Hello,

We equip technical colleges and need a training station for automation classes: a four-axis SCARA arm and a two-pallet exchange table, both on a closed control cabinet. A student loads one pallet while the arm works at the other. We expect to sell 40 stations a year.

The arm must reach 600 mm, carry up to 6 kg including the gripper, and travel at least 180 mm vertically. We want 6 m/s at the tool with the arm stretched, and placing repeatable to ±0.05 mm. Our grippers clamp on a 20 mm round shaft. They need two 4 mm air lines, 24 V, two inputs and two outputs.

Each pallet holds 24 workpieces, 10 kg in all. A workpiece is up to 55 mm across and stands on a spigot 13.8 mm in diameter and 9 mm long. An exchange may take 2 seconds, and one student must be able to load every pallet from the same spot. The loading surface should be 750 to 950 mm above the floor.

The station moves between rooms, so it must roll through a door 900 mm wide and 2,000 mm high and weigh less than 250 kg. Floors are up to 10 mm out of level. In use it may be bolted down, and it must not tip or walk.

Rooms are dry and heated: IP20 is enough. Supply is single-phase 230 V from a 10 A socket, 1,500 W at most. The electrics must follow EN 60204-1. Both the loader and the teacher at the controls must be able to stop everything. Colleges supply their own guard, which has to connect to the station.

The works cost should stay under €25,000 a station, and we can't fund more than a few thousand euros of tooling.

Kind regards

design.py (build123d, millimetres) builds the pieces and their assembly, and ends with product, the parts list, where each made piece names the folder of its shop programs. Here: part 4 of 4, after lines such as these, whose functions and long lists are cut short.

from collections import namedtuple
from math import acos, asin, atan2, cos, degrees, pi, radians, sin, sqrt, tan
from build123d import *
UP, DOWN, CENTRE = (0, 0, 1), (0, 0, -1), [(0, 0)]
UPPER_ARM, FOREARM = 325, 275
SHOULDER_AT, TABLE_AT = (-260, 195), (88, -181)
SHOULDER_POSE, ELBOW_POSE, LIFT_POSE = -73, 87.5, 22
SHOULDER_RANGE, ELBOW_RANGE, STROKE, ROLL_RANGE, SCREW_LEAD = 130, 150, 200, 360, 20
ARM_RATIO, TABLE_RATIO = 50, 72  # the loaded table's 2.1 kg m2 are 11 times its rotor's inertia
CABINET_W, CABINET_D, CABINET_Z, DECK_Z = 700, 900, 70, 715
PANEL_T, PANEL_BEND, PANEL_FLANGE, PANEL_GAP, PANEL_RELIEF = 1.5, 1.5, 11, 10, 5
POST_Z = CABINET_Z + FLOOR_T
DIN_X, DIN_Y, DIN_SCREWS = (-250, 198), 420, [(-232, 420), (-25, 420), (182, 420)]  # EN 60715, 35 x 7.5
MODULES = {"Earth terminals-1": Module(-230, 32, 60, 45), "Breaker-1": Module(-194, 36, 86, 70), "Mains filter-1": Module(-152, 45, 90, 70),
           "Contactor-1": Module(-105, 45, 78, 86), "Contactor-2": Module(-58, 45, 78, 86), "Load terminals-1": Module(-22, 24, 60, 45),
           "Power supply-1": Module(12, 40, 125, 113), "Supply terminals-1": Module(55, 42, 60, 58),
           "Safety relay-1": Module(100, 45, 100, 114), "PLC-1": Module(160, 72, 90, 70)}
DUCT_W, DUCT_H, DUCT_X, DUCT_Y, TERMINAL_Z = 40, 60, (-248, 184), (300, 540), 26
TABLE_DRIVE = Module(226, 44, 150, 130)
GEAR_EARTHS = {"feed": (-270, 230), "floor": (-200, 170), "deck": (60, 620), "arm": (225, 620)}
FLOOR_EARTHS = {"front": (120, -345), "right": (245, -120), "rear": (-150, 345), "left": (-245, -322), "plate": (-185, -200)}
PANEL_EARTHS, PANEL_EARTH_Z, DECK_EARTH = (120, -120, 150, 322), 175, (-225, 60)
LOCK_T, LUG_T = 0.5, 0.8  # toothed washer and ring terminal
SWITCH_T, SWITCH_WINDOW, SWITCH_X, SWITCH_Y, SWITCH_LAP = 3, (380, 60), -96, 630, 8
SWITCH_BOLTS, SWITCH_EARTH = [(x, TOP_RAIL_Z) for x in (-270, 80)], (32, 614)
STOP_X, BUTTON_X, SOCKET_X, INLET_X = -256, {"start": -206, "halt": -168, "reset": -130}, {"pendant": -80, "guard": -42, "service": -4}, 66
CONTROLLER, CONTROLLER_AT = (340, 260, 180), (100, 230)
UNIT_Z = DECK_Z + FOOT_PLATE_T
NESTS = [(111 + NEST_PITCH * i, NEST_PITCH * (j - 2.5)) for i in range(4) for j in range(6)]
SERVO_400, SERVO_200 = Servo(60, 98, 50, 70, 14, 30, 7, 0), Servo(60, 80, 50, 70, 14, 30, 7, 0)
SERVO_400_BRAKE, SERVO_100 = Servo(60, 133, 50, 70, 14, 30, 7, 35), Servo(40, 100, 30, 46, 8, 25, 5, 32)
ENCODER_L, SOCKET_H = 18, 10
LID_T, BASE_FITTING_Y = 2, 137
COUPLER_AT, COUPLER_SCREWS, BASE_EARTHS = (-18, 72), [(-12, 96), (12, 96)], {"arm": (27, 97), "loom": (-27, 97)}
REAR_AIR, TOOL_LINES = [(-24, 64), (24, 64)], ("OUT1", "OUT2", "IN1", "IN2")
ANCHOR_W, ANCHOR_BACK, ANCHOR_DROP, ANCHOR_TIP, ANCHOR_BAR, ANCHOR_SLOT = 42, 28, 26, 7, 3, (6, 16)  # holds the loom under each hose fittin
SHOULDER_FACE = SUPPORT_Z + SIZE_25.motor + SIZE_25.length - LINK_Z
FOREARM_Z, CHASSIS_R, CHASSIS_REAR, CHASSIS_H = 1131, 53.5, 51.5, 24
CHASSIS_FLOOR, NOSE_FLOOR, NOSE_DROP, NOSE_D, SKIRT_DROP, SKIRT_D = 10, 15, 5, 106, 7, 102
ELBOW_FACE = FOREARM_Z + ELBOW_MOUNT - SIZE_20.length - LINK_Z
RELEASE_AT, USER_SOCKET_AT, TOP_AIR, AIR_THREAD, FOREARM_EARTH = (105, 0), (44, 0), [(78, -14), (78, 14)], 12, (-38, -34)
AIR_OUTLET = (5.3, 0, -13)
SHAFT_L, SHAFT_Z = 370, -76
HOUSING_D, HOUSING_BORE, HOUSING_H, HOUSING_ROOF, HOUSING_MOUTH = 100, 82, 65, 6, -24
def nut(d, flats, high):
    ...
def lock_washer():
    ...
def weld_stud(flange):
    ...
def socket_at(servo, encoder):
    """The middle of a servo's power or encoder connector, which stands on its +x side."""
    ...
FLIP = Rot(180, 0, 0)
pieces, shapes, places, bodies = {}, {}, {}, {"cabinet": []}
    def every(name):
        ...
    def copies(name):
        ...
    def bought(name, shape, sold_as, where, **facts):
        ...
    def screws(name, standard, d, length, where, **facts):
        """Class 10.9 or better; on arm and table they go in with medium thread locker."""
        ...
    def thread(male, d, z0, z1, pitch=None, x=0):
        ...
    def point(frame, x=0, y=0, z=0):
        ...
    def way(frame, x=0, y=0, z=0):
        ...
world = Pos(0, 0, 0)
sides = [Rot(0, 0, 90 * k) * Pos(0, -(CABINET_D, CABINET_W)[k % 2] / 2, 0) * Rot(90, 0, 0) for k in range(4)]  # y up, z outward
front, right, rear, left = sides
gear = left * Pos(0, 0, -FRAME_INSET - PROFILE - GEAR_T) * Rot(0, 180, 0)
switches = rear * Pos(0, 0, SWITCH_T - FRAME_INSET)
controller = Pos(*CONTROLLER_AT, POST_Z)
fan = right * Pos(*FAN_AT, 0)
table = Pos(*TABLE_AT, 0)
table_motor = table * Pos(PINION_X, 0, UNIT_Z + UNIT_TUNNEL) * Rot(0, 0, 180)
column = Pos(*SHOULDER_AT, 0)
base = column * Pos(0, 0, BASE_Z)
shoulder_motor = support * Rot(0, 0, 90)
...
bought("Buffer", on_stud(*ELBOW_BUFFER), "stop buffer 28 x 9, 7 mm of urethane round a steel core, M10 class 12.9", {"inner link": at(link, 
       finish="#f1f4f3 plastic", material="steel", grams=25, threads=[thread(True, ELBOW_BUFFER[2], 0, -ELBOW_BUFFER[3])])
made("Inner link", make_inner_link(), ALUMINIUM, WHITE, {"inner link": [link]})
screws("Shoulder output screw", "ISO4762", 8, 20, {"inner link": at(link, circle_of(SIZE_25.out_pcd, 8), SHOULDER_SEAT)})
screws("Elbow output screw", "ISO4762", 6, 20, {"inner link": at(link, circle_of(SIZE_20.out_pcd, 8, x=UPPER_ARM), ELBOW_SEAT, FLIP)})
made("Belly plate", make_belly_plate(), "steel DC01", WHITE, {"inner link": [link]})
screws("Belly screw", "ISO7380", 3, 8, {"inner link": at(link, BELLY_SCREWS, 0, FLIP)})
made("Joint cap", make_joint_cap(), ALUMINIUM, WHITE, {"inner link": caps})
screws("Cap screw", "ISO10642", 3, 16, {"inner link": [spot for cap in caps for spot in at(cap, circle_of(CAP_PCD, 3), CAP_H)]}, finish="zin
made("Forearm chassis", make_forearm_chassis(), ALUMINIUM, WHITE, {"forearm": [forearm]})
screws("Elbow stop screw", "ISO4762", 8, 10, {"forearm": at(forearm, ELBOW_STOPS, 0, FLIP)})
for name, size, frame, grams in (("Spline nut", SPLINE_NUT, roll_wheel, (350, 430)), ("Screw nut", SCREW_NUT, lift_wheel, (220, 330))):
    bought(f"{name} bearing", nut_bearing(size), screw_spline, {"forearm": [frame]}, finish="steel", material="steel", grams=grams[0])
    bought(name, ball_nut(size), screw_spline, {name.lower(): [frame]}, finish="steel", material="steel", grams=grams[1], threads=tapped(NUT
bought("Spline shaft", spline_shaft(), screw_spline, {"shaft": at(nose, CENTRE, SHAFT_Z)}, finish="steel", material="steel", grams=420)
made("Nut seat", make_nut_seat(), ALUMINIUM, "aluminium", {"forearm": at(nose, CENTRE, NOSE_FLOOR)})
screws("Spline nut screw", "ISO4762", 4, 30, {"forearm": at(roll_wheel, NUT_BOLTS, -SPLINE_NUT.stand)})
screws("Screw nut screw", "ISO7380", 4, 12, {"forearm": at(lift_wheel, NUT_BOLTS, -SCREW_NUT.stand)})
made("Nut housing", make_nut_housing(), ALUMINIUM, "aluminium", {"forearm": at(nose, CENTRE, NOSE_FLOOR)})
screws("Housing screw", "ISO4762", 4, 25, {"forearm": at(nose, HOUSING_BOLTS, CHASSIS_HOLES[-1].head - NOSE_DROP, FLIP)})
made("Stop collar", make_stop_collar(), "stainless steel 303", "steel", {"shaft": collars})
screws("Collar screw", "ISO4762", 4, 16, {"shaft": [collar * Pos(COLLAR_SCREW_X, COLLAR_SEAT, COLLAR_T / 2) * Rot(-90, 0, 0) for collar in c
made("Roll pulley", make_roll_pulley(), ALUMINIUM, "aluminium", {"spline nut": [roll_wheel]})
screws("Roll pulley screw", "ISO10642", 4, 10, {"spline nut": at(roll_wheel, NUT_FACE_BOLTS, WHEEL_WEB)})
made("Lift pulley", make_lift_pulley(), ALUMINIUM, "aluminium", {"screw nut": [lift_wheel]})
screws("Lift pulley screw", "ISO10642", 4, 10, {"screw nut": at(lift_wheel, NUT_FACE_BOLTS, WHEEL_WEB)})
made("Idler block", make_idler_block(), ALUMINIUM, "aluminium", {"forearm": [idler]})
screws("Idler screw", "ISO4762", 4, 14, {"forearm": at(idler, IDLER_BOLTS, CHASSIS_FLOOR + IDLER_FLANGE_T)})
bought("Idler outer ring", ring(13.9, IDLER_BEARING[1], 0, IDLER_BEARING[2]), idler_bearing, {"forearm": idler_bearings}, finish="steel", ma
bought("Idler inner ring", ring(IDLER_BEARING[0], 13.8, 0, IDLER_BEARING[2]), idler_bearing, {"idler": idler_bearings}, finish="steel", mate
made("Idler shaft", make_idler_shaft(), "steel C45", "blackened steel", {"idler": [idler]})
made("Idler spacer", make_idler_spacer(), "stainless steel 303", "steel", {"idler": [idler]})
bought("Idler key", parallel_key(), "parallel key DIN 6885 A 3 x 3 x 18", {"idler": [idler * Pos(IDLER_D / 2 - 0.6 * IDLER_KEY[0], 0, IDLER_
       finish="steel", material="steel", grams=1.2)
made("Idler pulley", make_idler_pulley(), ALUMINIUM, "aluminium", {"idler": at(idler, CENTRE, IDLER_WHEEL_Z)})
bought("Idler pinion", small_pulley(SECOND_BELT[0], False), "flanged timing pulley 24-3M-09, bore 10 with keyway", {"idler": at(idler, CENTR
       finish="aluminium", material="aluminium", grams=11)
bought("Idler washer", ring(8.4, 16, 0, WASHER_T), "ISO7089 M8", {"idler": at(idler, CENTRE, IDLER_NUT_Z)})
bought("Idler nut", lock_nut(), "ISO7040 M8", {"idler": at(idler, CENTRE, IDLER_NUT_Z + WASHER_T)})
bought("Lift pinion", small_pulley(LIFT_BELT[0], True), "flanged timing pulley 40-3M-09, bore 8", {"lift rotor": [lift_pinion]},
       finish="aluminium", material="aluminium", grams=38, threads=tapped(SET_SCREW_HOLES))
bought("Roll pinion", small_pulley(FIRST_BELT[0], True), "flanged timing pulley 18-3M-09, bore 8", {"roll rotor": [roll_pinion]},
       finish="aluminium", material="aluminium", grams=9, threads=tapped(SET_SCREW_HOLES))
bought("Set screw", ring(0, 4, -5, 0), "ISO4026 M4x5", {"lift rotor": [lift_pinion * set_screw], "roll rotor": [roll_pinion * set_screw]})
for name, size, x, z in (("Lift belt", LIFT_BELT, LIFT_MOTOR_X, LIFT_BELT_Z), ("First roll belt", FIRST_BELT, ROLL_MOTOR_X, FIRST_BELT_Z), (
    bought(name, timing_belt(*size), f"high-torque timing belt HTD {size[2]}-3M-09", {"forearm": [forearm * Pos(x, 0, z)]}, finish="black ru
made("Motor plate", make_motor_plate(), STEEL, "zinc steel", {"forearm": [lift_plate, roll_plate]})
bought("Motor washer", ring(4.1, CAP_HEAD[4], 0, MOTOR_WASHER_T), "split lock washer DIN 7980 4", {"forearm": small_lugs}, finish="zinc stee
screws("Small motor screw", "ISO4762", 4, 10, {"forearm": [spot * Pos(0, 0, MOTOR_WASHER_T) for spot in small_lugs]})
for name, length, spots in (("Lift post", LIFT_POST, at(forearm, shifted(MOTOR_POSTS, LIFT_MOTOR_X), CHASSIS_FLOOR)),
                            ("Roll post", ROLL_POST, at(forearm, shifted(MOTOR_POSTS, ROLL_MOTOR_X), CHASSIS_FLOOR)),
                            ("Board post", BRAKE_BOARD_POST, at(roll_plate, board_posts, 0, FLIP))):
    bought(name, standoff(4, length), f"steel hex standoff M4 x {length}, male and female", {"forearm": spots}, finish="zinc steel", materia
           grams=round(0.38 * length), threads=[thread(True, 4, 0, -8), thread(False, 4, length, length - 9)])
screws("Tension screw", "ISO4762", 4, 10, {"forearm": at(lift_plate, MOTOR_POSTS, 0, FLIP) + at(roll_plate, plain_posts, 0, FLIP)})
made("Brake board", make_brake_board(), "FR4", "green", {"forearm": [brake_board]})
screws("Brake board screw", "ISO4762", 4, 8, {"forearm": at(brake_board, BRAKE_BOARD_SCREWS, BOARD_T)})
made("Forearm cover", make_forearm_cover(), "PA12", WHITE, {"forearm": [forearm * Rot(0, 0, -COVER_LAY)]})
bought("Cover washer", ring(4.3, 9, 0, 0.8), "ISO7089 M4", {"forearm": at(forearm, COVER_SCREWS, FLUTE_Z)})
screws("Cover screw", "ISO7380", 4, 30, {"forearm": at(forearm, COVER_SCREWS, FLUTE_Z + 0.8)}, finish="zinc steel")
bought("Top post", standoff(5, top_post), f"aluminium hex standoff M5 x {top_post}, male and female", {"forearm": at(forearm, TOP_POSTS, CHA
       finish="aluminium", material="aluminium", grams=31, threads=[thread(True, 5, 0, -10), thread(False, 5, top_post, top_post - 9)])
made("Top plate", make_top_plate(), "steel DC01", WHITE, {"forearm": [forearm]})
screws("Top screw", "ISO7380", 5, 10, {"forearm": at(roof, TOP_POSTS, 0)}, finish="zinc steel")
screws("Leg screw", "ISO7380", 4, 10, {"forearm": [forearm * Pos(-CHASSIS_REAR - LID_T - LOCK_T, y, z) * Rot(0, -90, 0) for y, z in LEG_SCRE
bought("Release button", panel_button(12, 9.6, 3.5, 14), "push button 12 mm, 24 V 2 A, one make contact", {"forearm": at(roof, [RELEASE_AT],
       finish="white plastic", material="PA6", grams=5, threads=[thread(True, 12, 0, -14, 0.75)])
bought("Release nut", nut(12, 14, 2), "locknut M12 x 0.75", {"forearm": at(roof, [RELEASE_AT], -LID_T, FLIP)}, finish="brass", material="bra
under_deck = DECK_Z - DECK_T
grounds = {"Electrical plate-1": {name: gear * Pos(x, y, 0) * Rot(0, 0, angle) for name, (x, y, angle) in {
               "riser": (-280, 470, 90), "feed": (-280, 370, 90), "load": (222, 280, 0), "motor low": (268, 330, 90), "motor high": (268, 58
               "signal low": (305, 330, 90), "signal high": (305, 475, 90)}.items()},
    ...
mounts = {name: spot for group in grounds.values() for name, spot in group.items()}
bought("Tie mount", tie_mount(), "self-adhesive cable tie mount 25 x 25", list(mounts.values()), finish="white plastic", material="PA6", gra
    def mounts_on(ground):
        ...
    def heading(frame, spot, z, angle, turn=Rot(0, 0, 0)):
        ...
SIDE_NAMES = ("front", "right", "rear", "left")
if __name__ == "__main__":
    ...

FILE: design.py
    earth_studs = {**{name: heading(side, (x, PANEL_EARTH_Z), -PANEL_T, 180, FLIP) for name, side, x in zip(SIDE_NAMES, sides, PANEL_EARTHS)},
                   "switches": heading(switches, SWITCH_EARTH, -SWITCH_T, -90, FLIP), "deck": heading(world, DECK_EARTH, under_deck, 180, FLIP)}
    earth_screws = {**{("plate", name): heading(gear, spot, 0, -90 if name == "floor" else 90) for name, spot in GEAR_EARTHS.items()},
                    **{("floor", name): heading(world, spot, POST_Z, 90 * k + 180) for k, (name, spot) in enumerate(FLOOR_EARTHS.items())},
                    ("base", "arm"): heading(box_floor, BASE_EARTHS["arm"], 0, -90), ("base", "loom"): heading(box_floor, BASE_EARTHS["loom"], 0, 180),
                    ("forearm", "loom"): heading(forearm, FOREARM_EARTH, CHASSIS_H, 90)}

    def on_studs(z):
        return [spot * Pos(0, 0, z) for spot in earth_studs.values()]

    def on_screws(z):
        *fixed, carried = [spot * Pos(0, 0, z) for spot in earth_screws.values()]
        return {"cabinet": fixed, "forearm": [carried]}

    def under_heads(*names):
        return [places[copy] * Pos(0, 0, -LOCK_T) for name in names for copy in every(name)]

    STUD_FLANGE = 1
    STUD_SEAT = STUD_FLANGE + LOCK_T + 3.2  # the ring terminal lies between two nuts
    bought("Earth stud", weld_stud(STUD_FLANGE), "earthing weld stud M4 x 10 with a 14 mm contact flange", on_studs(0), finish="copper", material="steel", grams=2.1, threads=[thread(True, 4, STUD_FLANGE, 10)])
    for z in (STUD_FLANGE + LOCK_T, STUD_SEAT + LUG_T):
        bought("Earth nut", nut(4, 7, 3.2), "ISO4032 M4", on_studs(z))
    screws("Earth screw", "ISO4762", 4, 8, on_screws(LOCK_T + LUG_T))
    # Under the screws of the base's lid, its rear panel and the top plate's leg the teeth bite through the paint and earth them
    for name, where in (("Earth lock washer", on_studs(STUD_FLANGE)), ("Earth lock washer", on_screws(0)),
                        ("Lock washer", {"cabinet": under_heads("Lid screw", "Rear screw"), "forearm": under_heads("Leg screw")})):
        bought(name, lock_washer(), "toothed lock washer DIN 6797 A 4.3", where, finish="zinc steel", material="steel", grams=0.11)

    assembly = Compound(children=[
        *copies("Floor plate"),  # Floor plate
        *copies("Post"),  # Post
        *copies("Short rail"),  # Short rail
        *copies("Long rail"),  # Long rail
        *copies("Rail screw"),  # Rail screw
        *copies("Floor screw"),  # Floor screw
        *copies("Deck"),  # Deck
        *copies("Deck screw"),  # Deck screw
        *copies("Rail washer"),  # Rail washer
        *copies("Caster plate"),  # Caster plate
        *copies("Caster body"),  # Caster body
        *copies("Caster thumbwheel"),  # Caster thumbwheel
        *copies("Caster foot"),  # Caster foot
        *copies("Caster wheel"),  # Caster wheel
        *copies("Caster screw"),  # Caster screw
        *copies("End panel"),  # End panel
        *copies("Switch panel"),  # Switch panel
        *copies("Fan panel"),  # Fan panel
        *copies("Vent panel"),  # Vent panel
        *copies("Handle"),  # Handle
        *copies("Handle nut"),  # Handle nut
        *copies("Panel screw"),  # Panel screw
        *copies("Panel standoff"),  # Panel standoff
        *copies("Panel nut"),  # Panel nut
        *copies("Fan guard"),  # Fan guard
        *copies("Fan frame"),  # Fan frame
        *copies("Fan impeller"),  # Fan impeller
        *copies("Fan screw"),  # Fan screw
        *copies("Fan nut"),  # Fan nut
        *copies("Bracket angle"),  # Bracket angle
        *copies("Bracket gusset"),  # Bracket gusset
        *copies("Bracket spacer"),  # Bracket spacer
        *copies("Spacer screw"),  # Spacer screw
        *copies("Bracket screw"),  # Bracket screw
        *copies("Slot nut"),  # Slot nut
        *copies("Electrical plate"),  # Electrical plate
        *copies("Switch plate"),  # Switch plate
        *copies("Plate screw"),  # Plate screw
        *copies("Mounting rail"),  # Mounting rail
        *copies("Earth terminals"),  # Earth terminals
        *copies("Breaker"),  # Breaker
        *copies("Mains filter"),  # Mains filter
        *copies("Contactor"),  # Contactor
        *copies("Load terminals"),  # Load terminals
        *copies("Power supply"),  # Power supply
        *copies("Supply terminals"),  # Supply terminals
        *copies("Safety relay"),  # Safety relay
        *copies("PLC"),  # PLC
        *copies("Duct"),  # Duct
        *copies("Duct screw"),  # Duct screw
        *copies("Table drive"),  # Table drive
        *copies("Drive screw"),  # Drive screw
        *copies("Robot controller"),  # Robot controller
        *copies("Controller screw"),  # Controller screw
        *copies("Stop plate"),  # Stop plate
        *copies("Stop plate screw"),  # Stop plate screw
        *copies("Stop button"),  # Stop button
        *copies("Push button"),  # Push button
        *copies("Pendant socket"),  # Pendant socket
        *copies("Guard socket"),  # Guard socket
        *copies("Service socket"),  # Service socket
        *copies("Button nut"),  # Button nut
        *copies("Mains inlet"),  # Mains inlet
        *copies("Inlet screw"),  # Inlet screw
        *copies("Servo 400 stator"),  # Servo 400 stator
        *copies("Servo 400 rotor"),  # Servo 400 rotor
        *copies("Servo 400 bearing"),  # Servo 400 bearing
        *copies("Servo 400 encoder"),  # Servo 400 encoder
        *copies("Table servo stator"),  # Table servo stator
        *copies("Table servo rotor"),  # Table servo rotor
        *copies("Table servo bearing"),  # Table servo bearing
        *copies("Table servo encoder"),  # Table servo encoder
        *copies("Table servo brake"),  # Table servo brake
        *copies("Elbow servo stator"),  # Elbow servo stator
        *copies("Elbow servo rotor"),  # Elbow servo rotor
        *copies("Elbow servo bearing"),  # Elbow servo bearing
        *copies("Elbow servo encoder"),  # Elbow servo encoder
        *copies("Lift servo stator"),  # Lift servo stator
        *copies("Lift servo rotor"),  # Lift servo rotor
        *copies("Lift servo bearing"),  # Lift servo bearing
        *copies("Lift servo encoder"),  # Lift servo encoder
        *copies("Lift servo brake"),  # Lift servo brake
        *copies("Roll servo stator"),  # Roll servo stator
        *copies("Roll servo rotor"),  # Roll servo rotor
        *copies("Roll servo bearing"),  # Roll servo bearing
        *copies("Roll servo encoder"),  # Roll servo encoder
        *copies("Roll servo brake"),  # Roll servo brake
        *copies("Motor screw"),  # Motor screw
        *copies("Foot plate"),  # Foot plate
        *copies("Foot screw"),  # Foot screw
        *copies("Rotary housing"),  # Rotary housing
        *copies("Rotary bearing"),  # Rotary bearing
        *copies("Rotary output"),  # Rotary output
        *copies("Rotary input"),  # Rotary input
        *copies("Rotary screw"),  # Rotary screw
        *copies("Rotary dowel"),  # Rotary dowel
        *copies("Diamond pin"),  # Diamond pin
        *copies("Hub dowel"),  # Hub dowel
        *copies("Table hub"),  # Table hub
        *copies("Hub screw"),  # Hub screw
        *copies("Swing plate"),  # Swing plate
        *copies("Swing screw"),  # Swing screw
        *copies("Pallet dowel"),  # Pallet dowel
        *copies("Pallet"),  # Pallet
        *copies("Pallet screw"),  # Pallet screw
        *copies("Pedestal flange"),  # Pedestal flange
        *copies("Pedestal tube"),  # Pedestal tube
        *copies("Pedestal top"),  # Pedestal top
        *copies("Pedestal screw"),  # Pedestal screw
        *copies("Pedestal dowel"),  # Pedestal dowel
        *copies("Base"),  # Base
        *copies("Base screw"),  # Base screw
        *copies("Coupler plate"),  # Coupler plate
        *copies("Coupler screw"),  # Coupler screw
        *copies("Motor coupler"),  # Motor coupler
        *copies("Board standoff"),  # Board standoff
        *copies("Battery board"),  # Battery board
        *copies("Board screw"),  # Board screw
        *copies("Base lid"),  # Base lid
        *copies("Lid screw"),  # Lid screw
        *copies("Rear panel"),  # Rear panel
        *copies("Rear screw"),  # Rear screw
        *copies("Hose fitting"),  # Hose fitting
        *copies("Loom anchor"),  # Loom anchor
        *copies("Fitting nut"),  # Fitting nut
        *copies("Air fitting"),  # Air fitting
        *copies("Air nut"),  # Air nut
        *copies("User socket"),  # User socket
        *copies("Jack post"),  # Jack post
        *copies("Socket nut"),  # Socket nut
        *copies("Shoulder support"),  # Shoulder support
        *copies("Support screw"),  # Support screw
        *copies("Shoulder circular spline"),  # Shoulder circular spline
        *copies("Shoulder cross roller bearing"),  # Shoulder cross roller bearing
        *copies("Shoulder flexspline"),  # Shoulder flexspline
        *copies("Shoulder wave generator"),  # Shoulder wave generator
        *copies("Shoulder seal"),  # Shoulder seal
        *copies("Shoulder case screw"),  # Shoulder case screw
        *copies("Elbow circular spline"),  # Elbow circular spline
        *copies("Elbow cross roller bearing"),  # Elbow cross roller bearing
        *copies("Elbow flexspline"),  # Elbow flexspline
        *copies("Elbow wave generator"),  # Elbow wave generator
        *copies("Elbow seal"),  # Elbow seal
        *copies("Elbow case screw"),  # Elbow case screw
        *copies("Motor seal"),  # Motor seal
        *copies("Generator screw"),  # Generator screw
        *copies("Shoulder ring"),  # Shoulder ring
        *copies("Stop block"),  # Stop block
        *copies("Ring screw"),  # Ring screw
        *copies("Stop block screw"),  # Stop block screw
        *copies("Stop dowel"),  # Stop dowel
        *copies("Shoulder buffer"),  # Shoulder buffer
        *copies("Buffer"),  # Buffer
        *copies("Inner link"),  # Inner link
        *copies("Shoulder output screw"),  # Shoulder output screw
        *copies("Elbow output screw"),  # Elbow output screw
        *copies("Belly plate"),  # Belly plate
        *copies("Belly screw"),  # Belly screw
        *copies("Joint cap"),  # Joint cap
        *copies("Cap screw"),  # Cap screw
        *copies("Forearm chassis"),  # Forearm chassis
        *copies("Elbow stop screw"),  # Elbow stop screw
        *copies("Spline nut bearing"),  # Spline nut bearing
        *copies("Spline nut"),  # Spline nut
        *copies("Screw nut bearing"),  # Screw nut bearing
        *copies("Screw nut"),  # Screw nut
        *copies("Spline shaft"),  # Spline shaft
        *copies("Nut seat"),  # Nut seat
        *copies("Spline nut screw"),  # Spline nut screw
        *copies("Screw nut screw"),  # Screw nut screw
        *copies("Nut housing"),  # Nut housing
        *copies("Housing screw"),  # Housing screw
        *copies("Stop collar"),  # Stop collar
        *copies("Collar screw"),  # Collar screw
        *copies("Roll pulley"),  # Roll pulley
        *copies("Roll pulley screw"),  # Roll pulley screw
        *copies("Lift pulley"),  # Lift pulley
        *copies("Lift pulley screw"),  # Lift pulley screw
        *copies("Idler block"),  # Idler block
        *copies("Idler screw"),  # Idler screw
        *copies("Idler outer ring"),  # Idler outer ring
        *copies("Idler inner ring"),  # Idler inner ring
        *copies("Idler shaft"),  # Idler shaft
        *copies("Idler spacer"),  # Idler spacer
        *copies("Idler key"),  # Idler key
        *copies("Idler pulley"),  # Idler pulley
        *copies("Idler pinion"),  # Idler pinion
        *copies("Idler washer"),  # Idler washer
        *copies("Idler nut"),  # Idler nut
        *copies("Lift pinion"),  # Lift pinion
        *copies("Roll pinion"),  # Roll pinion
        *copies("Set screw"),  # Set screw
        *copies("Lift belt"),  # Lift belt
        *copies("First roll belt"),  # First roll belt
        *copies("Second roll belt"),  # Second roll belt
        *copies("Motor plate"),  # Motor plate
        *copies("Motor washer"),  # Motor washer
        *copies("Small motor screw"),  # Small motor screw
        *copies("Lift post"),  # Lift post
        *copies("Roll post"),  # Roll post
        *copies("Board post"),  # Board post
        *copies("Tension screw"),  # Tension screw
        *copies("Brake board"),  # Brake board
        *copies("Brake board screw"),  # Brake board screw
        *copies("Forearm cover"),  # Forearm cover
        *copies("Cover washer"),  # Cover washer
        *copies("Cover screw"),  # Cover screw
        *copies("Top post"),  # Top post
        *copies("Top plate"),  # Top plate
        *copies("Top screw"),  # Top screw
        *copies("Leg screw"),  # Leg screw
        *copies("Release button"),  # Release button
        *copies("Release nut"),  # Release nut
        *copies("Tie mount"),  # Tie mount
        *copies("Earth stud"),  # Earth stud
        *copies("Earth nut"),  # Earth nut
        *copies("Earth screw"),  # Earth screw
        *copies("Earth lock washer"),  # Earth lock washer
        *copies("Lock washer"),  # Lock washer
    ])

    # ------------------------------------------------------------ order of assembly
    def some(name, *numbers):
        return [f"{name}-{n}" for n in numbers]

    def put(names, side=UP, travel=80):
        names = [names] if isinstance(names, str) else names
        return [{"put": [copy for name in names for copy in every(name) or [name]], "from": list(side), "travel": travel}]

    def drive_in(names, travel=30):
        """Each copy comes along its own axis; those that come the same way share a step."""
        steps = {}
        for copy in put(names)[0]["put"]:
            steps.setdefault(tuple(way(places[copy], z=1)), []).append(copy)
        return [step for side, group in steps.items() for step in put(group, side, travel)]

    def from_below(names, side, drop):
        """In through an open side of the cabinet, then up."""
        return [{"put": names, "path": [[0, 0, -drop], way(side, z=900)]}]

    def aside(name, steps, side=UP, travel=150):
        return [{"group": name, "steps": steps}] + put("@" + name, side, travel)

    def motor(name, n=1):
        return [copy for part in ("stator", "rotor", "encoder", "brake") for copy in every(f"{name} {part}-{n}")] + some(f"{name} bearing", 2 * n - 1, 2 * n)

    def rail_steps(n):
        """The nth rail, with its slot nuts and end screws, slides down between two posts."""
        along = way(sides[n % 4], x=1)
        nuts = some("Slot nut", 2 * n + 1, 2 * n + 2) * (n < 4) + {3: some("Slot nut", 9, 11), 4: every("Panel nut")[-1:], 6: some("Slot nut", 13, 14), 7: some("Slot nut", 10, 12)}.get(n, [])
        return aside(f"rail {n + 1}", put(f"{('Short', 'Long')[n % 2]} rail-{n // 2 + 1}") + put(nuts, along, 750) * bool(nuts) + drive_in(some("Rail screw", 2 * n + 1, 2 * n + 2)), UP, 650 if n < 4 else 60)

    def stud_steps(n):
        return drive_in(f"Earth stud-{n}", 20) + drive_in(f"Earth lock washer-{n}", 20) + drive_in(f"Earth nut-{n}", 20) + drive_in(f"Earth nut-{len(earth_studs) + n}", 20)

    def earth_screw_steps(ground, travel=30):
        numbers = [n for n, (on, _) in enumerate(earth_screws, 1) if on == ground]
        return drive_in(some("Earth lock washer", *[len(earth_studs) + n for n in numbers]), travel) + drive_in(some("Earth screw", *numbers), travel)

    def deck_screw_steps(n, side):
        return [{"group": f"deck screw {n}", "steps": put(f"Deck screw-{n}") + put(f"Rail washer-{n}")}] + from_below([f"@deck screw {n}"], side, 70)

    def panel_steps(k, panel, extras=()):
        """The floor bracket first: the panel goes on and comes off over it."""
        out = way(sides[k], z=1)
        fitted = put(panel) + stud_steps(k + 1) + drive_in(some("Handle", 2 * k + 1, 2 * k + 2)) + drive_in(some("Handle nut", *range(4 * k + 1, 4 * k + 5))) + list(extras)
        return (aside(f"floor bracket {k + 1}", put(f"Bracket angle-{k + 1}") + put(f"Bracket gusset-{k + 1}", UP, 120), out, 40)
                + drive_in(some("Bracket screw", 2 * k + 1, 2 * k + 2), 130) + aside(f"panel {k + 1}", fitted, out, 60))

    def fitting_steps(n):
        anchor = places[f"Loom anchor-{n}"]
        return drive_in(f"Hose fitting-{n}") + put(f"Loom anchor-{n}", DOWN, 200) + [{"put": [f"Fitting nut-{n}"], "path": [[0, 0, -10], way(anchor, y=90)]}]

    def gear_set(name):
        return [f"{name} circular spline", f"{name} cross roller bearing", f"{name} flexspline"]

    def small_motor(name, n):
        return aside(f"{name.lower()} drive", put(motor(f"{name} servo")) + put(f"Motor plate-{n}", DOWN) + drive_in(some("Motor washer", 2 * n - 1, 2 * n), 110)
                     + drive_in(some("Small motor screw", 2 * n - 1, 2 * n), 110) + put(f"{name} pinion", DOWN) + drive_in(f"Set screw-{n}"))

    inward = way(gear, z=1)
    cabinet_steps = (
        put("Floor plate") + [step for n in range(1, 5) for step in put([f"Caster {part}-{n}" for part in ("plate", "body", "thumbwheel", "foot", "wheel")], DOWN, 30)]
        + drive_in("Caster screw", 80) + put("Post") + put(every("Panel nut")[:-1], UP, 650) + [step for n in range(4) for step in rail_steps(n)]
        + drive_in(every("Rail washer")[8:]) + drive_in("Floor screw", 60) + earth_screw_steps("floor", 60)
        + put("Robot controller", UP, 650) + drive_in("Controller screw", 200) + [step for n in range(4, 8) for step in rail_steps(n)]
        + aside("controls", put("Electrical plate") + put(["Mounting rail", "Duct", "Table drive"], inward) + drive_in(["Duct screw", "Drive screw"], 140) + earth_screw_steps("plate")
                + put(list(MODULES), inward, 140), inward, 100)
        + drive_in(some("Plate screw", 1, 2, 3, 4)) + drive_in(mounts_on("Electrical plate-1"), 20)
        + aside("deck", put("Deck") + stud_steps(6) + drive_in(mounts_on("Deck-1")))
        + [step for k, numbers in enumerate(((1, 3), (7, 8), (2, 4), (5, 6))) for n in numbers for step in deck_screw_steps(n, sides[k])]
        + aside("deck stop", put("Stop plate") + drive_in("Stop button-1", 50) + drive_in("Button nut-1", 50)) + drive_in("Stop plate screw", 50)
        + aside("switches", put("Switch plate") + stud_steps(5) + drive_in(["Stop button-2", "Push button", "Pendant socket", "Guard socket", "Service socket", "Mains inlet"], 50)
                + drive_in(every("Button nut")[1:] + ["Inlet screw"], 50), way(rear, z=1))
        + drive_in(some("Plate screw", 5, 6) + ["Panel standoff", "Bracket spacer"]) + drive_in("Spacer screw")
        + aside("pedestal", put("Pedestal flange") + put("Pedestal tube") + put("Pedestal top") + drive_in(["Pedestal dowel"] + some("Diamond pin", 3, 4))) + drive_in("Pedestal screw"))
    table_steps = (
        aside("rotary unit", put(["Rotary housing", "Rotary bearing", "Rotary output", "Rotary input"]) + aside("foot plate", put("Foot plate") + drive_in(["Rotary dowel"] + some("Diamond pin", 1, 2)), DOWN)
              + drive_in("Rotary screw") + put(motor("Table servo"), DOWN) + drive_in(some("Motor screw", 5, 6, 7, 8), 145))
        + from_below(every("Foot screw"), front, 130) + aside("hub", put("Table hub") + drive_in("Hub dowel")) + drive_in("Hub screw")
        + put("Swing plate") + drive_in(["Swing screw", "Pallet dowel"]) + put("Pallet") + drive_in("Pallet screw"))
    through_rear = {"path": [[0, 0, 25], [0, 130, 0]]}
    base_steps = (
        aside("base", put("Base") + [{"put": mounts_on("Base-1"), "path": [[-20, 0, 0], [0, 0, -110]]},
                                     {"group": "coupler", "steps": put("Coupler plate") + put("Motor coupler")}, {"put": ["@coupler"], **through_rear}]
              + drive_in(["Coupler screw", "Board standoff"], 140) + earth_screw_steps("base", 140) + [{"put": ["Battery board-1"], **through_rear}] + drive_in("Board screw", 130))
        + drive_in("Base screw", 160)
        + aside("shoulder drive", put("Shoulder support") + put("Motor seal-1", DOWN) + put(motor("Servo 400"), DOWN) + drive_in(some("Motor screw", 1, 2, 3, 4), 110)
                + put("Shoulder wave generator") + drive_in("Generator screw-1"))
        + drive_in("Support screw", 40) + put("Shoulder seal") + put(gear_set("Shoulder")) + drive_in("Shoulder case screw", 60)
        + drive_in("Stop dowel", 60) + put(["Shoulder ring", "Stop block"]) + drive_in(["Ring screw", "Stop block screw"], 60)
        + aside("inner link", put("Inner link") + put(["Belly plate", "Shoulder buffer"], DOWN) + drive_in(["Belly screw", "Buffer"]))
        + drive_in("Shoulder output screw") + put("Joint cap-1") + drive_in(some("Cap screw", 1, 2, 3)))
    idler_steps = (
        put("Idler block") + put(["Idler outer ring-1", "Idler inner ring-1"], DOWN) + put("Idler spacer") + put(["Idler outer ring-2", "Idler inner ring-2"])
        + put("Idler shaft", DOWN) + drive_in("Idler key") + put("Idler pulley") + put("Idler pinion") + put("Idler washer") + put("Idler nut"))
    forearm_steps = (
        put("Forearm chassis") + drive_in("Elbow stop screw") + earth_screw_steps("forearm") + put("Motor seal-2") + put(motor("Elbow servo")) + drive_in(some("Motor screw", 9, 10, 11, 12), 100)
        + put("Elbow wave generator", DOWN) + drive_in("Generator screw-2") + put("Elbow seal", DOWN) + put(gear_set("Elbow"), DOWN) + drive_in("Elbow case screw", 60)
        + put("Nut seat") + put(["Spline nut bearing", "Spline nut"]) + drive_in("Spline nut screw", 50) + put("Roll pulley") + drive_in("Roll pulley screw")
        + aside("idler", idler_steps) + drive_in("Idler screw", 60) + put("First roll belt") + put("Second roll belt")
        + aside("nut housing", put("Nut housing") + put(["Screw nut bearing", "Screw nut"], DOWN, 110) + drive_in("Screw nut screw", 70)
                + put("Lift pulley", DOWN) + drive_in("Lift pulley screw", 70) + put("Lift belt", DOWN)) + drive_in("Housing screw", 40)
        + drive_in(["Lift post", "Roll post"], 60) + small_motor("Roll", 2) + small_motor("Lift", 1) + drive_in(["Tension screw", "Board post"], 130)
        + put("Brake board") + drive_in("Brake board screw", 80)
        + put("Spline shaft", DOWN, 320) + put("Stop collar-1", DOWN) + drive_in("Collar screw-1")  # top end first: it pushes the nuts' loading sleeves out ahead of it
        + drive_in("Top post", 170)
        + aside("top plate", put("Top plate") + fitting_steps(2) + drive_in(["Release button", "User socket"] + some("Air fitting", 3, 4))
                + drive_in(["Release nut", "Jack post"] + some("Air nut", 3, 4)) + drive_in("Socket nut"), UP, 180)
        + drive_in(every("Lock washer")[-3:]) + drive_in(["Top screw", "Leg screw"]))
    # The loom is threaded up through both fittings and the conduit, gets its forearm plugs, and is tied and plugged before cover and rear panel close
    closing_steps = (
        aside("base lid", put("Base lid") + fitting_steps(1), UP, 40) + drive_in(every("Lock washer")[:4], 45) + drive_in("Lid screw", 45)
        + put("Stop collar-2") + drive_in("Collar screw-2") + put("Forearm cover", UP, 290) + drive_in("Cover washer", 170) + drive_in("Cover screw", 170)
        + aside("rear panel", put("Rear panel") + drive_in(some("Air fitting", 1, 2)) + drive_in(some("Air nut", 1, 2)), (0, 1, 0), 40)
        + drive_in(every("Lock washer")[4:8]) + drive_in("Rear screw"))
    fan_steps = drive_in("Fan guard") + put(["Fan frame", "Fan impeller"], way(right, z=-1)) + drive_in("Fan screw", 50) + drive_in("Fan nut")
    panels = ["End panel-1", "Fan panel-1", "Switch panel-1", "Vent panel-1"]

    order = (cabinet_steps + table_steps + base_steps + aside("forearm", forearm_steps) + drive_in("Elbow output screw", 40) + put("Joint cap-2", DOWN, 30)
             + drive_in(some("Cap screw", 4, 5, 6)) + closing_steps + [step for k in (1, 3, 2, 0) for step in panel_steps(k, panels[k], fan_steps if k == 1 else ())]
             + drive_in("Panel screw"))

    # ------------------------------------------------------------ wiring
    # 230 V 10 A: inlet and isolator > breaker > filter > power supply, and > two contactors in series > load terminals > robot controller (4.5 A) and table drive (2 A).
    # 24 V 5 A: power supply > terminals with 2 A fuses > safety relay, contactor coils, brakes, PLC, fan, and the logic of controller and table drive.
    # 5 V 0.4 A: controller > signal cable > battery board > four encoders; a 3.6 V lithium cell on that board keeps their count.
    # Arm motors (2.6, 1.6, 1.1 and 1.1 A, three times that at the peak): controller's drives > motor cable > coupler > arm loom.
    # Lift and roll brakes (24 V, 0.3 A each): controller's brake output or the release button > brake board. Table motor, brake and encoder: table drive > table cables.
    # Stop, in two channels: deck button > back button > controller's safety output (pendant's stop, enabling switch, guard) > safety relay.
    # Its instant contacts make controller and table drive brake to rest and close their brakes; 0.5 s later its delayed contacts drop each contactor and the brakes' supply.
    # It resets only through both contactors' mirror contacts. The pendant has the mode key; automatic running needs a guard or light curtain on the guard socket.
    # Gripper: controller's 24 V, two outputs and two inputs > signal cable > battery board > loom > user socket; two air lines from the base's rear panel to the top plate.
    # Earth: inlet > earth terminals > units, switch plate and electrical plate > deck, floor plate > panels, and arm base > forearm chassis; motors by their PE cores.
    def plug(copy, by, frame, spot, out, row=(1, 0, 0), **more):
        return {"on": copy, "by": by, "at": point(frame, *spot), "out": way(frame, *out), "row": way(frame, *row), **more}

    def tie(name, d):
        return {"tie": f"Tie mount-{list(mounts).index(name) + 1}", "at": point(mounts[name], z=7.2 + d / 2), "along": way(mounts[name], x=1)}

    def lug(key):
        """The ring terminal on an earth stud or under an earth screw."""
        name, spots, z = ("Earth stud", earth_studs, STUD_SEAT) if key in earth_studs else ("Earth screw", earth_screws, LOCK_T)
        return plug(f"{name}-{list(spots).index(key) + 1}", "ring M4", spots[key], (0, 0, z), (1, 0, 0), UP)

    def bond(name, after, start, end, length, *way_points):
        return {"name": f"Earth bond, {name}", "after": after, "ends": {"a": lug(start), "b": lug(end)},
                "runs": [["a", length, *way_points, "b"]], "wires": [["PE", "a.1", "b.1", "2.5 mm2 green-yellow"]]}

    def header(board, ref, **more):
        return {"board": f"{board} board-1", "ref": ref, **more}

    def servo_plug(copy, size, frame, by, out=(1, 0, 0), **more):
        x, y, z = socket_at(size, "encoder" in copy)
        spot = (x + out[0] * SOCKET_H / 2, y * (1.3 if out[2] else 1) + out[1] * 7.5, z + out[2] * 7)
        return plug(copy, by, frame, spot, out, UP if out[1] else (0, 1, 0), keyed="axis number on a sleeve", **more)

    def terminals(copy, side, marks):
        """The marked terminals on the upper (1) or lower (-1) side of a rail module, in tiers of six."""
        size, across = MODULES[copy], min(len(marks), 6)
        y = DIN_Y + side * size.h / 2
        pins = {mark: point(gear, size.x + 5 * (k % across - (across - 1) / 2), y, TERMINAL_Z + 6 * (k // across)) for k, mark in enumerate(marks)}
        return plug(copy, "ferrule", gear, (size.x, y, TERMINAL_Z), (0, side, 0), pins=pins)

    def contacts(copy, pitch):
        return plug(copy, "ferrule", places[copy], (0, 0, -40), DOWN, pitch=pitch)

    def motor_cores(n, first, amps):
        return [[net if net == "PE" else f"{net}{n}", str(first + k), str(k + 1), colour, amps * (net != "PE")]
                for k, (net, colour) in enumerate((("U", "red"), ("V", "white"), ("W", "black"), ("PE", "green-yellow")))]

    def encoder_lead(n, start, end):
        cores = (("+5V", "red"), ("GND", "black"), ("VBAT", "orange"), (f"D{n}P", "blue"), (f"D{n}N", "violet"), ("SCREEN", "grey"))
        return {"kind": "6x0.08 screened robot cable", "d": 3.2, "from": start, "to": end, "cores": [[net, str(k + 1), str(k + 1), colour, 0.1] for k, (net, colour) in enumerate(cores)]}

    LIVE, NEUTRAL, EARTH, PLUS, MINUS = "1.5 mm2 brown", "1.5 mm2 blue", "1.5 mm2 green-yellow", "0.5 mm2 red", "0.5 mm2 black"
    cabinet_wires = [
        ["L", "inlet.1", "cb_hi.1", LIVE, 7], ["N", "inlet.2", "cb_hi.3", NEUTRAL, 7], ["L1", "cb_lo.2", "emc_lo.L", LIVE, 7], ["N1", "cb_lo.4", "emc_lo.N", NEUTRAL, 7],
        ["L2", "emc_hi.L1", "k1_hi.1", LIVE, 6.5], ["N2", "emc_hi.N1", "k1_hi.3", NEUTRAL, 6.5], ["L2", "emc_hi.L2", "psu_hi.L", LIVE, 0.5], ["N2", "emc_hi.N2", "psu_hi.N", NEUTRAL, 0.5],
        ["L3", "k1_lo.2", "k2_lo.2", LIVE, 6.5], ["N3", "k1_lo.4", "k2_lo.4", NEUTRAL, 6.5], ["L4", "k2_hi.1", "ac_hi.L1", LIVE, 6.5], ["N4", "k2_hi.3", "ac_hi.N1", NEUTRAL, 6.5],
        ["L4", "ac_lo.L2", "ctl.1", LIVE, 4.5], ["N4", "ac_lo.N2", "ctl.2", NEUTRAL, 4.5], ["L4", "ac_lo.L3", "drive.1", LIVE, 2], ["N4", "ac_lo.N3", "drive.2", NEUTRAL, 2],
        *[["PE", f"pe_{row}.{k}", end, EARTH] for k, (row, end) in enumerate(
            (("hi", "inlet.3"), ("hi", "psu_hi.PE"), ("hi", "plate.1"), ("lo", "stud.1"), ("lo", "emc_lo.PE"), ("lo", "ctl.3"), ("lo", "drive.3")), 1)],
        ["+24V", "psu_lo.P", "dc_lo.P1", "1 mm2 red", 3.6], ["0V", "psu_lo.M", "dc_lo.M1", "1 mm2 black", 3.6],
        *[["+24V", f"dc_{row}.P{k}", end, PLUS, amps] for k, (row, end, amps) in enumerate(
            (("lo", "ctl.4", 1.5), ("lo", "drive.4", 0.4), ("lo", "plc_lo.P", 0.2), ("hi", "sr_hi.A1", 0.2), ("lo", "sr_lo.23", 0.01), ("hi", "sr_hi.37", 0.13),
             ("hi", "sr_hi.47", 0.13), ("hi", "sr_hi.57", 0.9), ("hi", "start.1", 0.01), ("hi", "halt.1", 0.01)), 2)],
        *[["0V", f"dc_{row}.M{k}", end, MINUS, amps] for k, (row, end, amps) in enumerate(
            (("lo", "ctl.5", 2.1), ("lo", "drive.5", 0.7), ("lo", "plc_lo.M", 0.2), ("hi", "sr_hi.A2", 0.2), ("lo", "k1_lo.A2", 0.13), ("lo", "k2_lo.A2", 0.13)), 2)],
        *[[net, start, end, "0.5 mm2 yellow", 0.03] for net, start, end in (
            ("S11", "sr_hi.S11", "stop1.1"), ("STOP1A", "stop1.2", "stop2.1"), ("STOP1B", "stop2.2", "safe.5"), ("S12", "safe.6", "sr_lo.S12"),
            ("S21", "sr_hi.S21", "stop1.3"), ("STOP2A", "stop1.4", "stop2.3"), ("STOP2B", "stop2.4", "safe.7"), ("S22", "safe.8", "sr_lo.S22"),
            ("S33", "sr_hi.S33", "reset.1"), ("MIRROR1", "reset.2", "k1_hi.21"), ("MIRROR2", "k1_lo.22", "k2_lo.22"), ("S34", "k2_hi.21", "sr_hi.S34"),
            ("TEST1", "safe.1", "sr_lo.03"), ("ESTOP1", "sr_lo.04", "safe.2"), ("TEST2", "safe.3", "sr_lo.13"), ("ESTOP2", "sr_lo.14", "safe.4"), ("QUICKSTOP", "sr_lo.24", "quick.1"))],
        *[[net, start, end, "0.5 mm2 orange", amps] for net, start, end, amps in (
            ("ENABLE1", "sr_hi.38", "k1_hi.A1", 0.13), ("ENABLE2", "sr_hi.48", "k2_hi.A1", 0.13),
            ("BRAKES", "sr_hi.58", "dc_hi.B1", 0.9), ("BRAKES", "dc_lo.B2", "ctl.6", 0.6), ("BRAKES", "dc_lo.B3", "quick.2", 0.3))],
        *[[net, start, f"plc_hi.I{k}", "0.5 mm2 white", 0.01] for k, (net, start) in enumerate((("START", "start.2"), ("HALT", "halt.2"), ("READY", "sr_hi.Y")))]]
    short = dict(zip(("pe", "cb", "emc", "k1", "k2", "ac", "psu", "dc", "sr", "plc"), MODULES))
    duct_runs, breakouts, module_ends = [], {}, {}
    for row, side, duct, y in (("lo", -1, "Duct-1", DUCT_Y[0]), ("hi", 1, "Duct-2", DUCT_Y[1])):
        for name, copy in short.items():
            end = f"{name}_{row}"
            module_ends[end] = terminals(copy, side, sorted(pin.split(".")[1] for wire in cabinet_wires for pin in wire[1:3] if pin.startswith(end)))
            breakouts[f"at_{end}"] = {"at": point(gear, MODULES[copy].x, y, TERMINAL_Z), "along": way(gear, x=1)}
            duct_runs.append({"via": [end, abs(y - DIN_Y) - MODULES[copy].h / 2 - 4, f"at_{end}"], "dressed": True})
        for a, b in zip(short, list(short)[1:]):
            duct_runs.append({"via": [f"at_{a}_{row}", MODULES[short[b]].x - MODULES[short[a]].x + 1, f"at_{b}_{row}"], "in": duct})
    face = controller * Pos(-CONTROLLER[0] / 2, 0, 0) * Rot(0, 0, -90) * Rot(90, 0, 0)
    WIRED = "Plate screw-5"
    cabinet_wiring = {
        "name": "Cabinet wiring", "after": WIRED,
        "ends": {**module_ends, "inlet": plug("Mains inlet-1", "spade 4.8", switches, (INLET_X, SWITCH_Y, -24), DOWN, (0, 1, 0), pitch=10),
                 **{f"stop{n}": contacts(f"Stop button-{n}", 4) for n in (1, 2)}, **{name: contacts(f"Push button-{n}", 6) for n, name in enumerate(BUTTON_X, 1)},
                 "stud": lug(("plate", "feed")), "plate": lug("switches"),
                 "drive": plug("Table drive-1", "pluggable 5.08 5", gear, (TABLE_DRIVE.x, DIN_Y - TABLE_DRIVE.h / 2, 80), (0, -1, 0)),
                 "quick": plug("Table drive-1", "pluggable 3.81 2", gear, (TABLE_DRIVE.x, DIN_Y - TABLE_DRIVE.h / 2, 112), (0, -1, 0)),
                 "ctl": plug("Robot controller-1", "pluggable 5.08 6", face, (10, 150, 0), UP), "safe": plug("Robot controller-1", "pluggable 3.81 8", face, (55, 150, 0), UP)},
        "holds": {**breakouts, "riser": tie("riser", 4), "feed": tie("feed", 4), "load": tie("load", 13), "buttons": tie("buttons", 9), "stops": tie("stops", 7), "mains": tie("mains", 11)},
        "runs": [*duct_runs, ["at_pe_hi", 95, "riser", 102, "feed", 95, "at_pe_lo"],
                 {"via": ["at_plc_hi", 305, point(gear, 215, DUCT_Y[1] + 5, 40), "mains", 173, "buttons", 113, "stops"], "cover": "spiral"},
                 *[[end, length, "mains"] for end, length in dict(inlet=145, plate=215).items()],
                 *[{"via": [end, length, "buttons" if end == "stop1" else "stops"], "cover": "sleeve"} for end, length in dict(stop1=135, stop2=170, start=135, halt=120, reset=125).items()],
                 ["stud", 95, point(gear, DUCT_X[0] - 14, DUCT_Y[0] - 8, 18), "at_pe_lo"], ["at_plc_lo", 70, "load", 105, "drive"], ["load", 140, "quick"],
                 *[{"via": ["load", length, end], "cover": "spiral"} for end, length in dict(ctl=245, safe=255).items()]],
        "wires": cabinet_wires}

    MOTOR_AMPS = (2.6, 1.6, 1.1, 1.1)
    arm_cores = [core for n, amps in enumerate(MOTOR_AMPS, 1) for core in motor_cores(n, 4 * n - 3, amps)]
    signals = ["+5V", "GND", *[f"D{n}{side}" for n in (1, 2, 3, 4) for side in "PN"], "+24V", "0V", "BRAKE", "SCREEN", *TOOL_LINES]
    coupler = places["Motor coupler-1"]
    by_axis = {"keyed": "axis number on a sleeve"}
    threaded = {"fitted_in_place": True}
    arm_loom = {
        "name": "Arm loom", "after": "@base lid",
        "ends": {"cp": plug("Motor coupler-1", "Mini-Fit 2x8", coupler, (0, 0, 14), UP, **threaded), "m1": servo_plug("Servo 400 stator-1", SERVO_400, shoulder_motor, "Micro-Fit 2x2"),
                 **{f"{end}{n}": servo_plug(f"{name} servo {part}-1", size, frame, by, out, **threaded)
                    for n, name, size, frame, out in ((2, "Elbow", SERVO_200, elbow_motor, DOWN), (3, "Lift", SERVO_100, lift_motor, (0, -1, 0)), (4, "Roll", SERVO_100, roll_motor, (0, 1, 0)))
                    for end, part, by in (("m", "stator", "Micro-Fit 2x3" if size.brake else "Micro-Fit 2x2"), ("e", "encoder", "JST PH 6"))},
                 **{f"b{n}": header("Battery", f"J{n + 1}", **by_axis) for n in (2, 3, 4)}, "bk": header("Battery", "J6"), "io": header("Battery", "J7"),
                 "feed": header("Brake", "J1", **threaded), "coil3": header("Brake", "J2", **threaded, **by_axis), "coil4": header("Brake", "J4", **threaded, **by_axis),
                 "user": plug("User socket-1", "solder", tool_socket, (0, 0, -8), DOWN, (0, 1, 0), pitch=2.2), "pe1": lug(("base", "loom")), "pe2": lug(("forearm", "loom")),
                 **{f"air{n}": plug(f"Air fitting-{n}", "fitting", places[f"Air fitting-{n}"], AIR_OUTLET, (1, 0, 0), (0, 1, 0)) for n in (1, 2, 3, 4)}},
        "holds": {**{f"f{n}": {"by": f"Hose fitting-{n}", "at": point(places[f"Hose fitting-{n}"], z=-5), "along": UP} for n in (1, 2)},
                  **{f"t{n}": {"tie": f"Loom anchor-{n}", "at": point(places[f"Loom anchor-{n}"], z=LID_T / 2 - ANCHOR_DROP), "along": UP} for n in (1, 2)}},

        "runs": [{"via": ["f1", 960, point(base_fitting, z=330), point(link, 0.6 * UPPER_ARM, 0, 500), "f2"], "cover": "white conduit 17"},  # the hose between the fittings
                 ["f1", 22, "t1"], ["f2", 22, "t2"], ["t1", 100, "cp", 45, "m1"],
                 *[["t1", length, end] for end, length in dict(b2=80, b3=80, b4=80, bk=80, io=80, pe1=125, air1=110, air2=110).items()],
                 *[["t2", length, end] for end, length in dict(m2=75, e2=80, m3=155, e3=145, m4=80, e4=105, feed=100, user=65, pe2=175, air3=105, air4=105).items()],
                 ["m3", 45, "coil3"], ["m4", 70, "coil4"]],
        "wires": [*[[net, f"cp.{pin}", f"m{(int(pin) + 3) // 4}.{to}", f"AWG22 {colour} PTFE 600 V", amps] for net, pin, to, colour, amps in arm_cores],
                  *[[net, f"bk.{k + 1}", f"feed.{k + 1}", f"AWG24 {colour} PTFE", 0.6] for k, (net, colour) in enumerate((("+24V", "red"), ("0V", "black"), ("BRAKE", "yellow")))],
                  *[[net, f"coil{n}.{k}", f"m{n}.{k + 4}", f"AWG24 {colour} PTFE", 0.3] for n in (3, 4) for k, net, colour in ((1, "COIL", "yellow"), (2, "0V", "black"))],
                  ["PE", "pe1.1", "pe2.1", "1.5 mm2 green-yellow PTFE flex"],
                  *[[net, f"io.{k}", f"user.{k}", "AWG26 grey PTFE", 0.5] for k, net in enumerate(("+24V", "0V", *TOOL_LINES), 1)]],
        "cables": [*[encoder_lead(n, f"b{n}", f"e{n}") for n in (2, 3, 4)], *[{"kind": "PU hose 4 mm", "d": 4, "from": f"air{n}", "to": f"air{n + 2}"} for n in (1, 2)]]}

    def drive_port(by, y):
        return plug("Table drive-1", by, gear, (TABLE_DRIVE.x, DIN_Y + y, TABLE_DRIVE.deep), UP)

    def network(name, x, length, far):
        return {"name": name, "after": WIRED, "ends": {"plc": plug("PLC-1", "RJ45", gear, (MODULES["PLC-1"].x + x, DIN_Y, MODULES["PLC-1"].deep), UP, keyed="label"), "far": far},
                "runs": [["plc", length, "far"]], "cables": [{"kind": "Cat6", "d": 5.5, "from": "plc", "to": "far"}]}

    def socket_lead(name, by, kind, d, length):
        """From a socket in the switch plate to the top of the controller."""
        copy = f"{name.capitalize()} socket-1"
        port = plug("Robot controller-1", by, controller, (-SOCKET_X[name] - CONTROLLER_AT[0], 50, CONTROLLER[2]), UP, keyed="label")
        return {"name": f"{name.capitalize()} lead", "after": WIRED, "ends": {"socket": plug(copy, by, places[copy], (0, 0, -22), DOWN), "port": port},
                "runs": [["socket", length, "port"]], "cables": [{"kind": kind, "d": d, "from": "socket", "to": "port"}]}

    harnesses = [
        socket_lead("pendant", "M17 17", "screened pendant cable", 8, 390), socket_lead("guard", "M12 8", "sensor cable", 6, 410), socket_lead("service", "RJ45", "Cat6", 5.5, 430),
        cabinet_wiring, network("Robot network", -18, 255, plug("Robot controller-1", "RJ45", face, (100, 150, 0), UP)), network("Table network", 12, 170, drive_port("RJ45", -40)),
        {"name": "Table cables", "after": "Foot screw-1",
         "ends": {"out": drive_port("Mini-Fit 2x3", 55), "in": drive_port("Micro-Fit 2x3", 20),
                  "m5": servo_plug("Table servo stator-1", SERVO_400_BRAKE, table_motor, "Micro-Fit 2x3"), "e5": servo_plug("Table servo encoder-1", SERVO_400_BRAKE, table_motor, "JST PH 6")},
         "holds": {"t1": tie("table rear", 9), "t2": tie("table middle", 9), "t3": tie("table front", 9)},
         "runs": [["out", 325, "t1", 148, "t2", 120, "t3", 165, "m5"], ["in", 360, "t1"], ["t3", 175, "e5"]],
         "cables": [{"kind": "6x0.5 screened cable", "from": "out", "to": "m5", "cores": motor_cores(5, 1, MOTOR_AMPS[0]) + [["BRAKE5", "5", "5", "yellow", 0.3], ["0V", "6", "6", "grey", 0.3]]},
                    encoder_lead(5, "in", "e5")]},
        {"name": "Arm motor cable", "after": "Base screw-1",
         "ends": {"ctl": plug("Robot controller-1", "heavy-duty 16", face, (-15, 60, 0), UP, amps=16), "cp": plug("Motor coupler-1", "Mini-Fit 2x8", coupler, (0, 0, -14), DOWN)},
         "holds": {"t1": tie("motor low", 11), "t2": tie("motor high", 11)}, "runs": [["ctl", 280, "t1", 253, "t2", 355, "cp"]],
         "cables": [{"kind": "16x0.5 screened cable", "d": 11, "from": "ctl", "to": "cp", "cores": [[net, pin, pin, colour, amps] for net, pin, _, colour, amps in arm_cores]}]},
        {"name": "Arm signal cable", "after": "Base screw-1",
         "ends": {"ctl": plug("Robot controller-1", "D-sub 25", face, (-90, 60, 0), UP), "board": header("Battery", "J1")},
         "holds": {"t1": tie("signal low", 6), "t2": tie("signal high", 6), "t3": tie("base low", 6), "t4": tie("base high", 6)},
         "runs": [["ctl", 305, "t1", 148, "t2", 500, point(column, 25, 60, DECK_Z), "t3", 60, "t4", 122, "board"]],
         "cables": [{"kind": "18x0.14 screened cable", "d": 6.6, "from": "ctl", "to": "board", "cores": [[net, str(k), str(k), "grey", 0.3] for k, net in enumerate(signals, 1)]}]},
        {"name": "Shoulder encoder lead", "after": "Support screw-1",
         "ends": {"b1": header("Battery", "J2", **by_axis), "e1": servo_plug("Servo 400 encoder-1", SERVO_400, shoulder_motor, "JST PH 6")},
         "runs": [["b1", 120, point(box_floor, 13, 92, 42), "e1"]], "cables": [encoder_lead(1, "b1", "e1")]},
        arm_loom,
        bond("floor", WIRED, ("plate", "floor"), ("floor", "plate"), 150),
        bond("deck", "Pedestal screw-1", ("plate", "deck"), "deck", 105),
        bond("arm", "Base screw-1", ("plate", "arm"), ("base", "arm"), 355, point(column, 0, 40, DECK_Z), point(base, 22, 55, -20)),
        # The panels' straps hang free, so that a panel can be drawn off before its strap is undone
        *[bond(f"{name} panel", f"@panel {n}", ("floor", name), name, 280) for n, name in enumerate(SIDE_NAMES, 1)],
        {"name": "Release lead", "after": "@base lid",
         "ends": {"board": header("Brake", "J3"), "button": plug("Release button-1", "solder", places["Release button-1"], (0, 0, -14), DOWN, pitch=5)},
         "runs": [["board", 70, "button"]], "wires": [["+24V", "board.1", "button.1", "AWG26 red", 0.6], ["RELEASE", "board.2", "button.2", "AWG26 white", 0.6]]},
        {"name": "Fan lead", "after": "@panel 2",
         "ends": {"dc": plug("Supply terminals-1", "ferrule", gear, (MODULES["Supply terminals-1"].x, DIN_Y, MODULES["Supply terminals-1"].deep), UP, pitch=5),
                  "fan": plug("Fan frame-1", "JST XH 2", fan, (0, 46, -16), (0, 1, 0))},
         "holds": {"t1": tie("fan left", 4), "t2": tie("fan right", 4)}, "runs": [["dc", 520, "t1", 284, "t2", 360, "fan"]],
         "cables": [{"kind": "2x0.25 cable", "from": "dc", "to": "fan", "cores": [["+24V", "1", "1", "red", 0.13], ["0V", "2", "2", "black", 0.13]]}]}]

    # ------------------------------------------------------------ the product
    def hinge(name, on, moves, frame, reach=None, pose=0):
        return {"name": name, "type": "hinge", "on": on, "moves": moves, "at": point(frame), "axis": UP, **({"range": [-reach - pose, reach - pose]} if reach else {})}

    def over_nest(n):
        """Shoulder and elbow that bring the shaft over a hole of the inner pallet."""
        x, y = (TABLE_AT[k] - NESTS[n][k] - SHOULDER_AT[k] for k in (0, 1))
        elbow = acos((x * x + y * y - UPPER_ARM ** 2 - FOREARM ** 2) / (2 * UPPER_ARM * FOREARM))
        shoulder = atan2(x, -y) - atan2(FOREARM * sin(elbow), UPPER_ARM + FOREARM * cos(elbow))
        return {"shoulder": round(degrees(shoulder) - SHOULDER_POSE, 1), "elbow": round(degrees(elbow) - ELBOW_POSE, 1)}

    dip = [{"move": {"lift": LIFT_POSE - STROKE + 5}, "seconds": 0.5}, {"move": {"lift": -40}, "seconds": 0.4}]
    product = {
        "name": "SCARA training station",
        "yearly": 40,
        "pieces": pieces,
        "bodies": bodies,
        "joins": [["Pedestal tube-1", "Pedestal flange-1", "weld"], ["Pedestal top-1", "Pedestal tube-1", "weld"],  # 4 mm MIG fillets, as on the floor brackets
                  *[[f"Bracket gusset-{n}", f"Bracket angle-{n}", "weld"] for n in range(1, 5)],
                  *[[copy, "Mounting rail-1", "snap"] for copy in MODULES], ["Motor coupler-1", "Coupler plate-1", "snap"],
                  *[[dowel, f"{seat}-1", "press"] for name, seat in (("Pallet", "Swing plate"), ("Rotary", "Foot plate"), ("Hub", "Table hub"), ("Stop", "Shoulder support")) for dowel in every(f"{name} dowel")],
                  *[[pin, f"{seat}-1", "press"] for pin, seat in zip(every("Diamond pin"), ("Foot plate", "Foot plate", "Pedestal flange", "Pedestal top"))],
                  *[[dowel, f"Pedestal {seat}-1", "press"] for dowel, seat in zip(every("Pedestal dowel"), ("flange", "top"))],
                  *[[buffer, "Inner link-1", "glue"] for buffer in every("Shoulder buffer")],
                  *[[f"Idler {side} ring-{n}", seat, "press"] for n in (1, 2) for side, seat in (("outer", "Idler block-1"), ("inner", "Idler shaft-1"))],
                  *[[collar, "Spline shaft-1", "clamp"] for collar in every("Stop collar")],
                  *[[stud, sheet, "weld"] for stud, sheet in zip(every("Earth stud"), panels + ["Switch plate-1", "Deck-1"])],
                  *[[wheel, stem, "press"] for wheel, stem in zip(every("Caster thumbwheel"), every("Caster foot"))],  # fixed to the stem as sold
                  *[[mount, ground, "glue"] for ground in grounds for mount in mounts_on(ground)]],
        # With the shoulder beyond 75 and the elbow beyond 135 degrees the same way, the nose would meet base and hose: the controller bars that corner
        "joints": [hinge("shoulder", "cabinet", "inner link", link * Pos(0, 0, SHOULDER_FACE - 10), SHOULDER_RANGE, SHOULDER_POSE),
                   hinge("elbow", "inner link", "forearm", link * Pos(UPPER_ARM, 0, ELBOW_FACE + 10), ELBOW_RANGE, ELBOW_POSE),
                   hinge("roll", "forearm", "spline nut", nose * Pos(0, 0, NOSE_FLOOR), ROLL_RANGE),
                   {"name": "lift", "type": "slide", "on": "spline nut", "moves": "shaft", "at": point(nose, z=NOSE_FLOOR), "axis": UP, "range": [LIFT_POSE - STROKE, LIFT_POSE]},
                   {**hinge("table", "cabinet", "table", table * Pos(0, 0, UNIT_Z + 70)), "range": [0, 180]},
                   hinge("shoulder rotor", "cabinet", "shoulder rotor", shoulder_motor), hinge("elbow rotor", "forearm", "elbow rotor", elbow_motor),
                   hinge("screw nut", "forearm", "screw nut", nose * Pos(0, 0, NOSE_FLOOR + HOUSING_H)), hinge("lift rotor", "forearm", "lift rotor", lift_motor),
                   hinge("idler", "forearm", "idler", idler * Pos(0, 0, NOSE_FLOOR)), hinge("roll rotor", "forearm", "roll rotor", roll_motor),
                   hinge("table rotor", "cabinet", "table rotor", table_motor)],
        "couples": [{"follows": "shoulder rotor", "drive": "shoulder", "ratio": -ARM_RATIO, "between": ["Shoulder wave generator-1", "Shoulder flexspline-1"], "unit": True},
                    {"follows": "elbow rotor", "drive": "elbow", "ratio": ARM_RATIO, "between": ["Elbow wave generator-1", "Elbow flexspline-1"], "unit": True},
                    # The lift motor also turns the screw nut one to one with the roll, which keeps the height; only the lift's share is coupled
                    {"follows": "screw nut", "drive": "lift", "ratio": -360 / SCREW_LEAD, "between": ["Screw nut-1", "Spline shaft-1"], "unit": True},
                    {"follows": "lift rotor", "drive": "screw nut", "between": ["Lift pinion-1", "Lift pulley-1"], "belt": "Lift belt-1"},
                    {"follows": "idler", "drive": "roll", "between": ["Idler pinion-1", "Roll pulley-1"], "belt": "Second roll belt-1"},
                    {"follows": "roll rotor", "drive": "idler", "between": ["Roll pinion-1", "Idler pulley-1"], "belt": "First roll belt-1"},
                    {"follows": "table rotor", "drive": "table", "ratio": -TABLE_RATIO, "between": ["Rotary input-1", "Rotary output-1"], "unit": True}],
        # Motor torque x ratio x 0.8 for the gears and 0.9 for belts and ball screw; the peaks of shoulder and elbow and both figures of the table are
        # their gears' limits, and that of the roll is the second belt's 170 N
        "drives": [{"joint": "shoulder", "by": ["Servo 400 stator-1", "Servo 400 rotor-1"], "rated": 50, "peak": 127, "speed": 375},
                   {"joint": "elbow", "by": ["Elbow servo stator-1", "Elbow servo rotor-1"], "rated": 25, "peak": 73, "speed": 600},
                   {"joint": "lift", "by": ["Lift servo stator-1", "Lift servo rotor-1"], "rated": 135, "peak": 400, "speed": 1100, "brake": True, "with": "roll"},
                   {"joint": "roll", "by": ["Roll servo stator-1", "Roll servo rotor-1"], "rated": 3.4, "peak": 5.8, "speed": 2000, "brake": True},
                   {"joint": "table", "by": ["Table servo stator-1", "Table servo rotor-1"], "rated": 30, "peak": 50, "speed": 120, "brake": True}],
        "tools": [{"on": "Spline shaft-1", "at": point(nose, z=SHAFT_Z), "payload_kg": 6}],
        "carries": [{"on": ["Pallet-1"], "newtons": 100}, {"on": ["Pallet-2"], "newtons": 100}],
        "order": order,
        "harnesses": harnesses,
        "show": [{"move": {**over_nest(23), "lift": -40}, "seconds": 0.8}, *dip, {"move": {**over_nest(0), "roll": 180}, "seconds": 0.8}, *dip,
                 {"move": {"shoulder": 0, "elbow": 0, "lift": 0, "roll": 0}, "seconds": 0.8}, {"move": {"table": 180}, "seconds": 2.4}],
        "spec": {"grams": 220000, "volts": 230, "watts": 1500, "ip": 20},
    }
